**Flexible gear coupling for motor and pump drives**

**Who needs it**
- Plants that drive pumps from electric motors. Motor and pump are never perfectly in line and shift as they warm up, so a rigid joint would overload their bearings.

**What it must do**
- Carry 5,000 N·m in either direction at exactly 1:1.
- Run at up to 3,600 rpm, the speed of two-pole motors on 60 Hz.
- Take 0.4° of angle or 0.25 mm of parallel offset between the shafts, one at a time.
- Let each shaft drift 1.5 mm either way along its axis, and stay together if one drifts further.

**What it fits**
- Two 2 1/2 in (63.5 mm) shafts with 5/8 in square keys, to ANSI/AGMA 9002, interference class.
- Shaft ends that stand 6.35 to 19.05 mm apart, depending on the machine.
- Grease guns with 1/4-18 pipe ends.

**Room and mass**
- Within 165 mm diameter and 165 mm length, under the machine's fixed guard.
- 80 mm of bare shaft behind the coupling on each side.
- 12 kg at most, so that one fitter can handle it.
- Nothing may stand proud of the largest rotating surface.

**Surroundings and service**
- -30 to 80 °C, with dust and splashed water. It must keep its grease in.
- Greased once a year without dismantling.
- Teeth can be inspected without moving either machine.
- Not for equipment that carries people.

**Making it**
- 1,500 a year, in batches.
- The maker is a turning and gear-cutting shop. It has no press line, and its gear cutter moves only in straight lines across a tooth face.

# The design

**What the shafts ask of the coupling**

I size every piece for 5,700 N·m, 14% above the brief. At the key, that torque is far more severe than at the teeth. The key pushes on the hub at a radius of 34.9 mm, so it carries 5,700 / 0.0349 = 163 kN. On a pitch circle of 112 mm the teeth carry 5,700 / 0.056 = 102 kN, shared by many flanks.

Misalignment adds an axial load. When a shaft drifts under full torque, the teeth must slide. With a friction of 0.15 and 20° flanks, that takes 0.15 × 101.8 / cos 20° = 16.2 kN. Whatever keeps the coupling together must bear this.

**Two meshes in one plain sleeve**

One toothed mesh with a rigid second half takes an angle but no offset. Two meshes take both, because the sleeve between them tilts. Their centres stand 36.35 mm apart, so 0.25 mm of offset needs 0.39° at each mesh. I design each for 0.5°.

The sleeve could be two flanged halves bolted together. A shell of 136 mm leaves only 6 mm over a 124 mm ring groove. A row of M10 bolts then adds about 18 mm a side, which makes 172 mm against the 165 allowed, and the bolts need shrouding. A single sleeve has no joint to bolt, so I choose that.

Its outside is 146 mm. Filling the permitted 165 mm would add about 3.6 kg and bring the coupling to 13.4 kg, over the limit. The 146 mm leaves 15 mm of wall over the tooth roots, which just holds a grease port whose thread ends 14.5 mm below the surface.

**Hubs that reach both shaft gaps**

The hubs stand 6.35 mm apart, and each has a counterbore 6.35 mm deep in its inner end. Shafts 6.35 mm apart end flush with the hubs. Shafts 19.05 mm apart end at the counterbore floors and still fill the whole bore.

Each hub is 71 mm long, which leaves 64.65 mm of bore. Less corners and chamfers, the key bears on about 63.7 × 7.4 mm, so the pressure is 163,000 / 471 = about 350 MPa. That calls for 42CrMo4, bought quenched and tempered at about 30 HRC. The bore is 63.46 mm, a shrink fit of 0.04 mm that holds the hub along the shaft without set screws. At full torque the key's friction alone adds 0.15 × 163 = 24 kN, against the 16.2 kN of thrust.

**Teeth that rock without riding on their ends**

I use 56 teeth of module 2, 20 mm wide. Between the tooth roots and the 93 mm counterbore they leave 7 mm of steel. Module 3 with 37 teeth would leave 5.25 mm.

Straight flanks would carry the load on their ends as soon as the hub tilted. The hub's flanks are therefore crowned to a radius of 500 mm. At 0.5° the contact moves 500 × sin 0.5° = 4.4 mm, well inside the 10 mm half-width. Backlash is 0.3 mm at mid-face and 0.5 mm at the ends. A tilted tooth end moves only 0.09 mm sideways, so it does not bind.

The hub's tips are part of a sphere 116 mm across. They centre the sleeve in its 116.07 mm tooth roots and let it rock like a ball in a socket. Once the shrink fit has swollen the hub, about 0.05 mm of play remains. The 4.8 kg sleeve can then lie 0.025 mm off centre, which at 377 rad/s gives 4.8 × 0.000025 × 377² = 17 N.

**Keeping grease in and hubs together**

At top speed the grease is thrown outward. Its pressure reaches about ½ × 900 × 377² × 0.059² = 2.2 bar, as the gap between the shafts is filled to the axis. Each end has a nitrile seal of U section, whose two lips face the grease so that pressure pushes them on. One presses on the sleeve's 118.5 mm seat and the other on the hub's 93 mm barrel. Each is bent by 0.6 mm.

Two steel washers stiffen the legs of the U. The outer washer is also the end stop: after 2 mm of float the toothed band meets it, and the rubber behind it bears on a retaining ring. The inner washer stands 5 mm further back, out of the band's way.

A circle of screws and an end plate could hold the seal, but every inspection would mean undoing them. A common circlip leaves an opening behind the seal and carries its lugs on one side. I use a bought spiral ring of three turns, 4 mm thick, that backs the seal all round. It stands 2 mm deep in its groove. The lip outside the groove sees 16,200 / (π × 124 × 4) = 10 MPa in shear.

**Greasing at the gap**

Two ports, 180° apart at mid-length, open into the gap between the hubs. Grease enters one and air leaves by the other. The threads are straight 1/4-18 NPSF and take bought tapered NPTF plugs, which sit 2 mm below the surface.

**Making 1,500 a year**

- **Sleeve:** C45 tube, turned from both ends, drilled, tapped and broached right through. The seal seats must be wider than the tooth roots so that the broach passes.
- **Hubs:** bar, turned and hobbed. The 105 mm nose and the 93 mm barrel lie below the 107 mm tooth roots, so the hob runs out freely. Five straight passes approximate the crown, as the cutter follows no curve. The keyway is broached.
- **Washers:** 3 mm DC01 sheet, cut by laser as there is no press. The inner one comes out of the outer one's scrap.
- **Seals:** compression moulded onto the primed washers.

Sleeve and hubs are blackened and oiled.

**Fitting it to the machines**

1. Hang a ring and a seal on each shaft.
2. Bed the keys in sealant, so that no grease leaves by the keyways. Heat the hubs to about 180 °C, which opens the bore by about 0.12 mm, and push them on.
3. Slide the sleeve over one hub, bring the machines together and align them.
4. Grease the teeth and centre the sleeve.
5. Push in the seals. The 22° taper on each hub's outer end spreads the inner lip.
6. Wind in the rings, pump in grease and tighten the plugs.

**Check against the brief**

- **5,000 N·m at 1:1:** the ratio is met; the strength is to be tested. I estimate a peak of 560 MPa over the keyway against a yield of about 750 at 30 HRC; the standard guarantees only 550 in bar this thick, which is too little. The bar must be ordered with a certified yield of 750.
- **3,600 rpm:** to be tested for vibration.
- **0.4° or 0.25 mm:** met. One mesh can take the whole angle. With both shafts drifted inward, the offset needs 0.43°.
- **1.5 mm drift, staying together:** the drift is met, with 2 mm outward for each hub and 6.35 mm inward between them. The stop at full thrust is to be tested.
- **Shafts, keys and shaft gaps:** met.
- **Grease gun ends:** met.
- **165 × 165 mm:** met, at 146 × 148.4 mm, or 152.4 mm long with both hubs drifted out to their stops.
- **12 kg:** met, at 9.8 kg.
- **Nothing proud:** met.
- **-30 to 80 °C, dust, splashes, grease kept in:** to be tested.
- **Yearly greasing in place:** met, through the ports.
- **Inspection in place:** met. With one ring and seal out, the sleeve slides back 78 mm to bare both sets of teeth, and covers 53 mm of the 80 mm of shaft.
- **1,500 a year:** not costed, and not shown until cycle times and outside capacity for laser cutting and moulding are worked out; no piece needs a press line.
- **Not for carrying people:** the fitting instructions must still say so.

The hub's wall over the keyway is the weak spot. It is 7 mm at the barrel, but the taper thins it to about 1 mm at the outer face. The stress there, with shrink fit and torque reversals, must be calculated before release; if it is too high, the taper must shrink or the barrel grow. Full torque also needs a shaft and key of heat-treated alloy steel. The machines' bearings can feel up to 16 kN while a mesh slides, and the seal's rubber is then loaded hard; I estimate that it gives about 3 mm. The buyer must confirm that shafts, keys and bearings can take these loads; the answer isn't in yet. Full angle and full offset together exceed what a mesh allows.

design.py (build123d, millimetres) builds the pieces and their assembly, and ends with product, the parts list, where each made piece names the folder of its shop programs. Its other words: bodies: what moves as one, the first standing still; joins: how the copies of a body hold; joints: a tree, each at 0 in the pose drawn; flexible: thin and springy; stops: copies that meet at the end of a range; order: each copy with the way it comes from, and how far; show: about six seconds of the product at work; stands: false if it is held, hung or bolted down; spins: how it spins; part_of: the larger machine; in_place: wound, tied or threaded where it sits; yearly: how many are made in a year; spec: the ratings, loads, sizes and flows of such a product; turn: leaves its place by turning.

FILE: design.py
"""Continuous-sleeve flexible gear coupling: two crowned hubs in one internally toothed sleeve."""
from math import acos, cos, pi, radians, sin, sqrt, tan

from build123d import *


# Shaft faces: ANSI/AGMA 9002 interference bore and square keyway. The fitter beds the key in sealant against the grease;
# the full torque takes a key and a shaft of heat-treated alloy steel
SHAFT_D = 2.5 * IN
BORE_D = SHAFT_D - 0.04  # shrink fit
KEY_W = 5 / 8 * IN
KEY_TOP = sqrt(SHAFT_D**2 - KEY_W**2) / 2 + KEY_W / 2 + 0.2
KEY_FILLET = 0.8  # takes a key with broken corners

# Teeth
MODULE, TEETH, PRESSURE_ANGLE = 2, 56, 20
FACE_W, BACKLASH, ROOT_FILLET = 20, 0.3, 0.6
CROWN_R = 500  # the arc of the hub's flanks along the face
PITCH_D = MODULE * TEETH
TIP_D = PITCH_D + 2 * MODULE
ROOT_D = PITCH_D - 2.5 * MODULE
TOOTH_W = pi * MODULE / 2
TOOTH_STEP = 360 / TEETH

# Hub
HUB_L, BARREL_D = 71, 93
TAPER_L, TAPER_ANGLE, HUB_EDGE_R = 9.5, 22, 3
EDGE_BREAK = 0.5
HUB_GAP = IN / 4
NOSE_D, NOSE_L = 105, 5
RECESS_D, RECESS_L = BARREL_D, IN / 4
TOOTH_CHAMFER, BAND_FILLET = 1, 1.5
BAND_END = NOSE_L + FACE_W
BAND_MID = NOSE_L + FACE_W / 2
BAND_END_D = sqrt(TIP_D**2 - (FACE_W - 2 * TOOTH_CHAMFER) ** 2)
HUB_END_D = BARREL_D - 2 * TAPER_L * tan(radians(TAPER_ANGLE))

# Sleeve
SLEEVE_D, SLEEVE_L, SLEEVE_EDGE_R = 146, 99, 1.5
MOUTH_D, LIP_L = 120, 4
LINE_W, LINE_DEPTH = 0.5, 0.15
GROOVE_D, GROOVE_W = 124, 4.15  # DIN 472 groove for a 120 bore, behind a lip of 4 instead of 6
SEAT_D, LEAD_L = 118.5, 3.5  # the seal's lip passes mouth and groove untouched
SLEEVE_TIP_D = PITCH_D - 1.6 * MODULE
SLEEVE_ROOT_D = TIP_D + 0.07  # pilots on the hubs' tips, which the shrink fit swells by 0.02
RELIEF_W, RELIEF_R = 1.9, 0.3  # rounded root corners, clear of the hubs' tips
ENTRY_CHAMFER = 1.5  # leads the hubs' teeth in
END_FLOAT = 2
SHOULDER_Z = HUB_GAP / 2 + BAND_END + END_FLOAT
GROOVE_Z = SLEEVE_L / 2 - LIP_L - GROOVE_W

# Grease ports, straight 1/4-18 NPSF, in which the tapered 1/4-18 NPTF plugs seal dry (ASME B1.20.3)
PORT_D, PORT_PITCH, PORT_SINK_D = 13.3, 1.411, 16.5
PORT_WELL_D, PORT_WELL_L = 14, 3.5  # takes the plug's large end, which stays above the thread
PORT_CORE_D, PORT_THREAD_L = 11.5, 14.5  # 29/64 in tap drill; the thread ends short of the hubs' teeth
PLUG_SUNK, PLUG_CHAMFER, SOCKET_AF = 2, 0.7, IN / 4
PLUG_L, SOCKET_L = 10.3, 5

# The washers that are bonded into the seal's two legs. The outer one meets the hub; the inner one stands back from it
WASHER_T, INNER_WASHER_Z = 3, 5
OUTER_WASHER_OD, OUTER_WASHER_ID = 115, 105
INNER_WASHER_OD, INNER_WASHER_ID = 102, 96

# Seal, 80 Shore A, drawn free. Only its lips press; they root on the washers and face the grease
SEAL_L = GROOVE_Z - SHOULDER_Z - 0.3  # leaves the ring groove clear
SQUEEZE, LIP_T, LIP_NOSE, LIP_SLOPE_L = 0.6, 1.3, 0.4, 2.5
OUTER_LIP_Z, INNER_LIP_Z = 0.5, 3
WRAP_T, LIP_ROOT_Z = 0.5, 2  # the rubber wraps round an edge of each washer
BACK_OD, BACK_ID = SEAT_D - 0.2, BARREL_D + 1
OUTER_LIP_R, INNER_LIP_R = SEAT_D / 2 + SQUEEZE, BARREL_D / 2 - SQUEEZE
SEAL_OUTSIDE = [(OUTER_LIP_R - LIP_NOSE, OUTER_LIP_Z), (OUTER_LIP_R, OUTER_LIP_Z + LIP_NOSE),
                (BACK_OD / 2, OUTER_LIP_Z + LIP_SLOPE_L), (BACK_OD / 2, SEAL_L),
                (BACK_ID / 2, SEAL_L), (BACK_ID / 2, INNER_LIP_Z + LIP_SLOPE_L),
                (INNER_LIP_R, INNER_LIP_Z + LIP_NOSE), (INNER_LIP_R + LIP_NOSE, INNER_LIP_Z)]

# Spiral retaining ring: three turns of flat wire
RING_ID, RING_TURNS = 106, 3
WIRE_T, WIRE_EDGE_R, TURN_STEP = 1.3, 0.4, 1.35
RING_OD, CRIMP_ANGLE = GROOVE_D + 0.4, 15  # it springs against the groove's floor
NOTCH_R, NOTCH_ANGLE = 4.5, 8  # a screwdriver goes in behind either end and lifts it out
RING_T = (RING_TURNS - 1) * TURN_STEP + WIRE_T

PORT_LEAN = 33
KEY_TURN = 15 * TOOTH_STEP
AXIS_Z = SLEEVE_D / 2
MESH_X = HUB_GAP / 2 + BAND_MID

# Ratings: degrees at each mesh, N m, rpm, and the N that slide one mesh at that torque
TILT, TORQUE, TOP_SPEED = 0.5, 5700, 3600
TOOTH_FRICTION = 0.15
THRUST = round(TOOTH_FRICTION * 2000 * TORQUE / PITCH_D / cos(radians(PRESSURE_ANGLE)))


def flank(d, width, turn=0):
    """Point at diameter d on the upper involute flank of a tooth that is centred on the angle turn."""
    pressure = radians(PRESSURE_ANGLE)
    roll = acos(PITCH_D * cos(pressure) / d)
    angle = radians(turn) + width / PITCH_D + tan(pressure) - pressure - tan(roll) + roll
    return d / 2 * cos(angle), d / 2 * sin(angle)


def between_flanks(inner_d, outer_d, width, turn=0):
    """The face between an involute flank and its mirror image in the x axis."""
    upper = [flank(d, width, turn) for d in (inner_d, (inner_d + outer_d) / 2, outer_d)]
    lower = [(x, -y) for x, y in upper]
    with BuildSketch() as shape:
        with BuildLine():
            ThreePointArc(upper)
            Line(upper[-1], lower[-1])
            ThreePointArc(lower)
            Line(lower[0], upper[0])
        make_face()
    return shape.sketch


def corner(sketch, x, y):
    return sketch.vertices().sort_by_distance((x, y, 0))[0]


def sleeve_space():
    """The section of one space between the sleeve's teeth."""
    flanks = between_flanks(SLEEVE_TIP_D - 1, SLEEVE_ROOT_D - RELIEF_R, TOOTH_W)
    with BuildSketch() as space:
        add(flanks)
        with Locations((SLEEVE_ROOT_D / 2, 0)):
            RectangleRounded(RELIEF_W, RELIEF_W, RELIEF_R, align=(Align.MAX, Align.CENTER))
    return space.sketch


def make_sleeve():
    end, space = SLEEVE_L / 2, sleeve_space()
    with BuildPart() as sleeve:
        with BuildSketch(Plane.XZ) as wall:
            Polygon((SLEEVE_TIP_D / 2, 0), (SLEEVE_D / 2 - LINE_DEPTH, 0),
                    (SLEEVE_D / 2 - LINE_DEPTH, LINE_W / 2), (SLEEVE_D / 2, LINE_W / 2), (SLEEVE_D / 2, end),
                    (MOUTH_D / 2, end), (MOUTH_D / 2, end - LIP_L), (GROOVE_D / 2, end - LIP_L),
                    (GROOVE_D / 2, GROOVE_Z), (MOUTH_D / 2, GROOVE_Z), (SEAT_D / 2, GROOVE_Z - LEAD_L),
                    (SEAT_D / 2, SHOULDER_Z), (SLEEVE_TIP_D / 2, SHOULDER_Z), align=None)
            fillet(corner(wall, SLEEVE_D / 2, end), SLEEVE_EDGE_R)
            chamfer(corner(wall, MOUTH_D / 2, end), EDGE_BREAK)
            chamfer(corner(wall, SLEEVE_TIP_D / 2, SHOULDER_Z), ENTRY_CHAMFER)
            mirror(about=Plane.XZ)
        revolve(axis=Axis.Z)
        with BuildSketch():
            with PolarLocations(0, TEETH):
                add(space)
        extrude(amount=end, both=True, mode=Mode.SUBTRACT)
        with Locations(Plane.YZ.offset(SLEEVE_D / 2), Plane.ZY.offset(SLEEVE_D / 2)):
            CounterSinkHole(PORT_WELL_D / 2, PORT_SINK_D / 2, PORT_WELL_L, 90)
            Hole(PORT_D / 2, PORT_THREAD_L)
            Hole(PORT_CORE_D / 2, SLEEVE_D / 4)
    return sleeve.part


def make_tooth_gap():
    """One gap between the hub's teeth; it widens toward both ends, which crowns the flanks."""
    sections = []
    for z in (-FACE_W / 2, 0, FACE_W / 2):
        thinning = z**2 / CROWN_R
        gap = between_flanks(ROOT_D, TIP_D + 1, TOOTH_W - BACKLASH - thinning, -TOOTH_STEP / 2)
        with BuildSketch(Plane.XY.offset(BAND_MID + z)) as section:
            add(gap)
            fillet(section.vertices().group_by(Axis.X)[0], ROOT_FILLET)
        sections.append(section.sketch.face())
    with BuildPart() as cutter:
        loft(sections)
    return cutter.part


def make_hub():
    gap = make_tooth_gap()
    tip_start = (BAND_END_D / 2, NOSE_L + TOOTH_CHAMFER)
    tip_end = (BAND_END_D / 2, BAND_END - TOOTH_CHAMFER)
    with BuildPart() as hub:
        with BuildSketch(Plane.XZ) as wall:
            with BuildLine():
                ThreePointArc(tip_start, (TIP_D / 2, BAND_MID), tip_end)  # spherical tips
                Polyline(tip_end, (BAND_END_D / 2 - TOOTH_CHAMFER, BAND_END), (BARREL_D / 2, BAND_END),
                         (BARREL_D / 2, HUB_L - TAPER_L), (HUB_END_D / 2, HUB_L), (BORE_D / 2, HUB_L),
                         (BORE_D / 2, RECESS_L), (RECESS_D / 2, RECESS_L), (RECESS_D / 2, 0), (NOSE_D / 2, 0),
                         (NOSE_D / 2, NOSE_L), (BAND_END_D / 2 - TOOTH_CHAMFER, NOSE_L), tip_start)
            make_face()
            fillet(corner(wall, HUB_END_D / 2, HUB_L), HUB_EDGE_R)
            fillet(corner(wall, BARREL_D / 2, BAND_END), BAND_FILLET)
            chamfer([corner(wall, BORE_D / 2, HUB_L), corner(wall, BORE_D / 2, RECESS_L),
                     corner(wall, RECESS_D / 2, 0), corner(wall, NOSE_D / 2, 0)], EDGE_BREAK)
        revolve(axis=Axis.Z)
        with PolarLocations(0, TEETH, TOOTH_STEP / 2):
            add(gap, mode=Mode.SUBTRACT)
        with BuildSketch():
            RectangleRounded(KEY_TOP, KEY_W, KEY_FILLET, align=(Align.MIN, Align.CENTER))
        extrude(amount=HUB_L, mode=Mode.SUBTRACT)
    return hub.part


def washer(outside_d, inside_d):
    with BuildPart() as flat:
        with BuildSketch():
            Circle(outside_d / 2)
            Circle(inside_d / 2, mode=Mode.SUBTRACT)
        extrude(amount=WASHER_T)
    return flat.part


def make_outer_washer():
    return washer(OUTER_WASHER_OD, OUTER_WASHER_ID)


def make_inner_washer():
    return washer(INNER_WASHER_OD, INNER_WASHER_ID)


def make_seal():
    washers = [make_outer_washer(), Pos(Z=INNER_WASHER_Z) * make_inner_washer()]
    slot_r = (OUTER_WASHER_ID - INNER_WASHER_OD) / 4
    slot_in, slot_out = [(d / 2, INNER_WASHER_Z + WASHER_T) for d in (INNER_WASHER_OD, OUTER_WASHER_ID)]
    outer_root, inner_root = OUTER_WASHER_OD / 2 + WRAP_T, INNER_WASHER_ID / 2 + WRAP_T
    with BuildPart() as seal:
        with BuildSketch(Plane.XZ):
            with BuildLine():
                Polyline(slot_out, (OUTER_WASHER_ID / 2, LIP_ROOT_Z), (outer_root, LIP_ROOT_Z),
                         (OUTER_LIP_R - LIP_T, OUTER_LIP_Z), *SEAL_OUTSIDE, (INNER_LIP_R + LIP_T, INNER_LIP_Z),
                         (inner_root, INNER_WASHER_Z - WRAP_T), (inner_root, INNER_WASHER_Z), slot_in)
                SagittaArc(slot_in, slot_out, slot_r)
            make_face()
        revolve(axis=Axis.Z)
        add(washers, mode=Mode.SUBTRACT)
    return seal.part


def make_retaining_ring():
    """Flat turns, each joined to the next by a crimp, with a removal notch near each end."""
    with BuildSketch(Plane.XZ) as wire:
        with Locations((RING_ID / 2, 0)):
            RectangleRounded((RING_OD - RING_ID) / 2, WIRE_T, WIRE_EDGE_R, align=Align.MIN)
    section = wire.sketch.face()
    with BuildPart() as ring:
        for turn in range(RING_TURNS):
            revolve(Pos(Z=turn * TURN_STEP) * section, Axis.Z, 360 - CRIMP_ANGLE)
        for turn in range(1, RING_TURNS):
            loft([Pos(Z=(turn - k) * TURN_STEP) * Rot(Z=-k * CRIMP_ANGLE) * section for k in (1, 0.5, 0)])
        for angle, z in ((NOTCH_ANGLE, WIRE_T / 2), (-CRIMP_ANGLE - NOTCH_ANGLE, RING_T - WIRE_T / 2)):
            with Locations(Rot(Z=angle) * Pos(RING_OD / 2, 0, z)):
                Cylinder(NOTCH_R, TURN_STEP, mode=Mode.SUBTRACT)
    return ring.part


def make_grease_plug():
    with BuildPart() as plug:
        Cylinder(PORT_D / 2, PLUG_L, align=(Align.CENTER, Align.CENTER, Align.MAX))
        chamfer(plug.edges().filter_by(GeomType.CIRCLE), PLUG_CHAMFER)
        with BuildSketch():
            RegularPolygon(SOCKET_AF / 2, 6, major_radius=False)
        extrude(amount=-SOCKET_L, mode=Mode.SUBTRACT)
    return plug.part


if __name__ == "__main__":
    sleeve, hub, seal = make_sleeve(), make_hub(), make_seal()
    outer_washer, inner_washer = make_outer_washer(), make_inner_washer()
    ring, plug = make_retaining_ring(), make_grease_plug()
    centre = Location((0, 0, AXIS_Z), (PORT_LEAN, 0, 0)) * Rot(Y=-90)
    ends = [centre * Rot(Z=KEY_TURN) * Rot(X=flip) for flip in (0, 180)]
    ports = [centre * Rot(Y=side) for side in (90, -90)]
    assembly = Compound(children=[
        centre * sleeve,  # Sleeve-1
        *[end * Pos(Z=HUB_GAP / 2) * hub for end in ends],  # Hub
        *[end * Pos(Z=SHOULDER_Z) * seal for end in ends],  # Seal
        *[end * Pos(Z=SHOULDER_Z) * outer_washer for end in ends],  # Outer washer
        *[end * Pos(Z=SHOULDER_Z + INNER_WASHER_Z) * inner_washer for end in ends],  # Inner washer
        *[end * Pos(Z=GROOVE_Z + GROOVE_W - RING_T) * Rot(Z=180) * ring for end in ends],  # Retaining ring
        *[port * Pos(Z=SLEEVE_D / 2 - PLUG_SUNK) * plug for port in ports],  # Grease plug
    ])

HUBS = ((1, "driving", -1), (2, "driven", 1))  # copy, role, side along x
PORT_WAY = Vector(0, 0, 1).rotate(Axis.X, PORT_LEAN)
KEY_WAY = PORT_WAY.rotate(Axis.X, -KEY_TURN)
KEY_PUSH = KEY_WAY.rotate(Axis.X, 90)
KEY_ARM = KEY_TOP - KEY_W / 4
OXIDE = "#6a6b6d blackened steel"

product = {
    "name": "Flexible gear shaft coupling",
    "yearly": 1500,
    "part_of": "motor and pump drive",
    "stands": False,  # the two shafts carry it, under the machine's guard; it is filled with grease once mounted
    "pieces": {
        "Sleeve": {"folder": "sleeve", "material": "steel C45", "finish": OXIDE},
        "Hub": {"folder": "hub", "material": "alloy steel 42CrMo4", "finish": OXIDE},
        "Seal": {"folder": "seal", "material": "rubber NBR", "finish": "black rubber"},
        "Outer washer": {"folder": "outer_washer", "material": "steel DC01", "finish": "phosphated steel"},
        "Inner washer": {"folder": "inner_washer", "material": "steel DC01", "finish": "phosphated steel"},
        "Retaining ring": {"bought": "spiral retaining ring, internal, 3 turns, 120 x 4", "material": "spring steel",
                           "finish": OXIDE, "flexible": True},
        "Grease plug": {"bought": "hexagon socket pipe plug 1/4-18 NPTF", "material": "steel", "finish": OXIDE,
                        "threads": [{"male": True, "d": PORT_D, "pitch": PORT_PITCH,
                                     "from": [0, 0, 0], "to": [0, 0, -PLUG_L]}]},
    },
    "bodies": {"sleeve": ["Sleeve-1"], **{f"{role} hub": [f"Hub-{n}"] for n, role, _ in HUBS}},
    "joins": [
        *[[f"Seal-{n}", f"{leg} washer-{n}", "overmould"] for n in (1, 2) for leg in ("Outer", "Inner")],
        *[[f"Retaining ring-{n}", "Sleeve-1", "snap"] for n in (1, 2)],
    ],
    # Each hub floats along the sleeve's teeth, which carry the torque, and rocks about the middle of its own.
    "joints": [{"name": role, "type": "turn-slide", "on": "sleeve", "moves": f"{role} hub",
                "at": [side * MESH_X, 0, AXIS_Z], "axis": [side, 0, 0], "about": [0, 1, 0],
                "range": {"slide": [-HUB_GAP, END_FLOAT], "turn": [-TILT, TILT]}} for _, role, side in HUBS],
    # Outward, the seal's outer leg is a buffer between its washer and the ring. At full thrust it gives 3 mm, play
    # included, and the sleeve then slides on the other hub; the stop is put at first touch
    "stops": [stop for n, role, _ in HUBS for stop in (
        {"joint": f"{role}.slide", "at": END_FLOAT, "between": [f"Hub-{n}", f"Outer washer-{n}"]},
        {"joint": f"{role}.slide", "at": -HUB_GAP, "between": [f"Hub-{n}", f"Hub-{3 - n}"]})],
    "spins": {"axis": [1, 0, 0], "at": [0, 0, AXIS_Z]},  # the driving shaft turns it
    # Bench order; on a machine, rings and seals are hung on the shafts before the hubs are shrunk on
    "order": [
        {"put": ["Sleeve-1"]},
        *[{"put": [f"Hub-{n}"], "from": [side, 0, 0], "travel": 60} for n, _, side in HUBS],
        *[step for n, _, side in HUBS for step in (
            # The rubber is moulded onto the washers, not put on
            {"group": f"seal {n}", "steps": [{"put": [f"Outer washer-{n}", f"Inner washer-{n}"]},
                                             {"put": [f"Seal-{n}"], "from": [side, 0, 0], "travel": 15}]},
            {"put": [f"@seal {n}"], "from": [side, 0, 0], "travel": 60},
            {"put": [f"Retaining ring-{n}"], "from": [side, 0, 0], "travel": 40, "in_place": "wound"})],
        {"put": ["Grease plug-1"], "from": PORT_WAY, "travel": 20},
        {"put": ["Grease plug-2"], "from": -PORT_WAY, "travel": 20},
    ],
    "show": [
        {"move": {"driving.slide": END_FLOAT, "driven.slide": END_FLOAT}, "seconds": 0.6},
        {"move": {"driving.slide": -HUB_GAP / 2, "driven.slide": -HUB_GAP / 2}, "seconds": 0.8},
        {"move": {"driving.slide": 0, "driven.slide": 0, "driving.turn": -TILT, "driven.turn": TILT}, "seconds": 0.6},
        {"move": {"driving.turn": TILT, "driven.turn": -TILT}, "seconds": 0.6},
        {"move": {"driving.turn": 0, "driven.turn": 0}, "seconds": 0.4},
        {"move": {"spin": 720}, "seconds": 3.5, "steady": True},
    ],
    "spec": {
        "size": [2 * HUB_L + HUB_GAP, SLEEVE_D, SLEEVE_D],
        "grams": 9800,
        "rpm": TOP_SPEED,
        "mates": [["Hub-1", "keyed hub 2 1/2 in"], ["Hub-2", "keyed hub 2 1/2 in"]],
        "loads": [{"on": "Hub-2", "newtons": THRUST, "way": [1, 0, 0]},
                  # The torque acts about the shafts' axis, through the teeth of this joint
                  {"joint": "driven", "newton_metres": TORQUE},
                  # The key's push at that torque, without the shrink fit's help or the shaft's counterforce
                  {"on": "Hub-2", "newtons": round(1000 * TORQUE / KEY_ARM), "way": KEY_PUSH,
                   "at": Vector((HUB_GAP + RECESS_L + HUB_L) / 2, 0, AXIS_Z) + KEY_WAY * KEY_ARM + KEY_PUSH * (KEY_W / 2)}],
    },
}
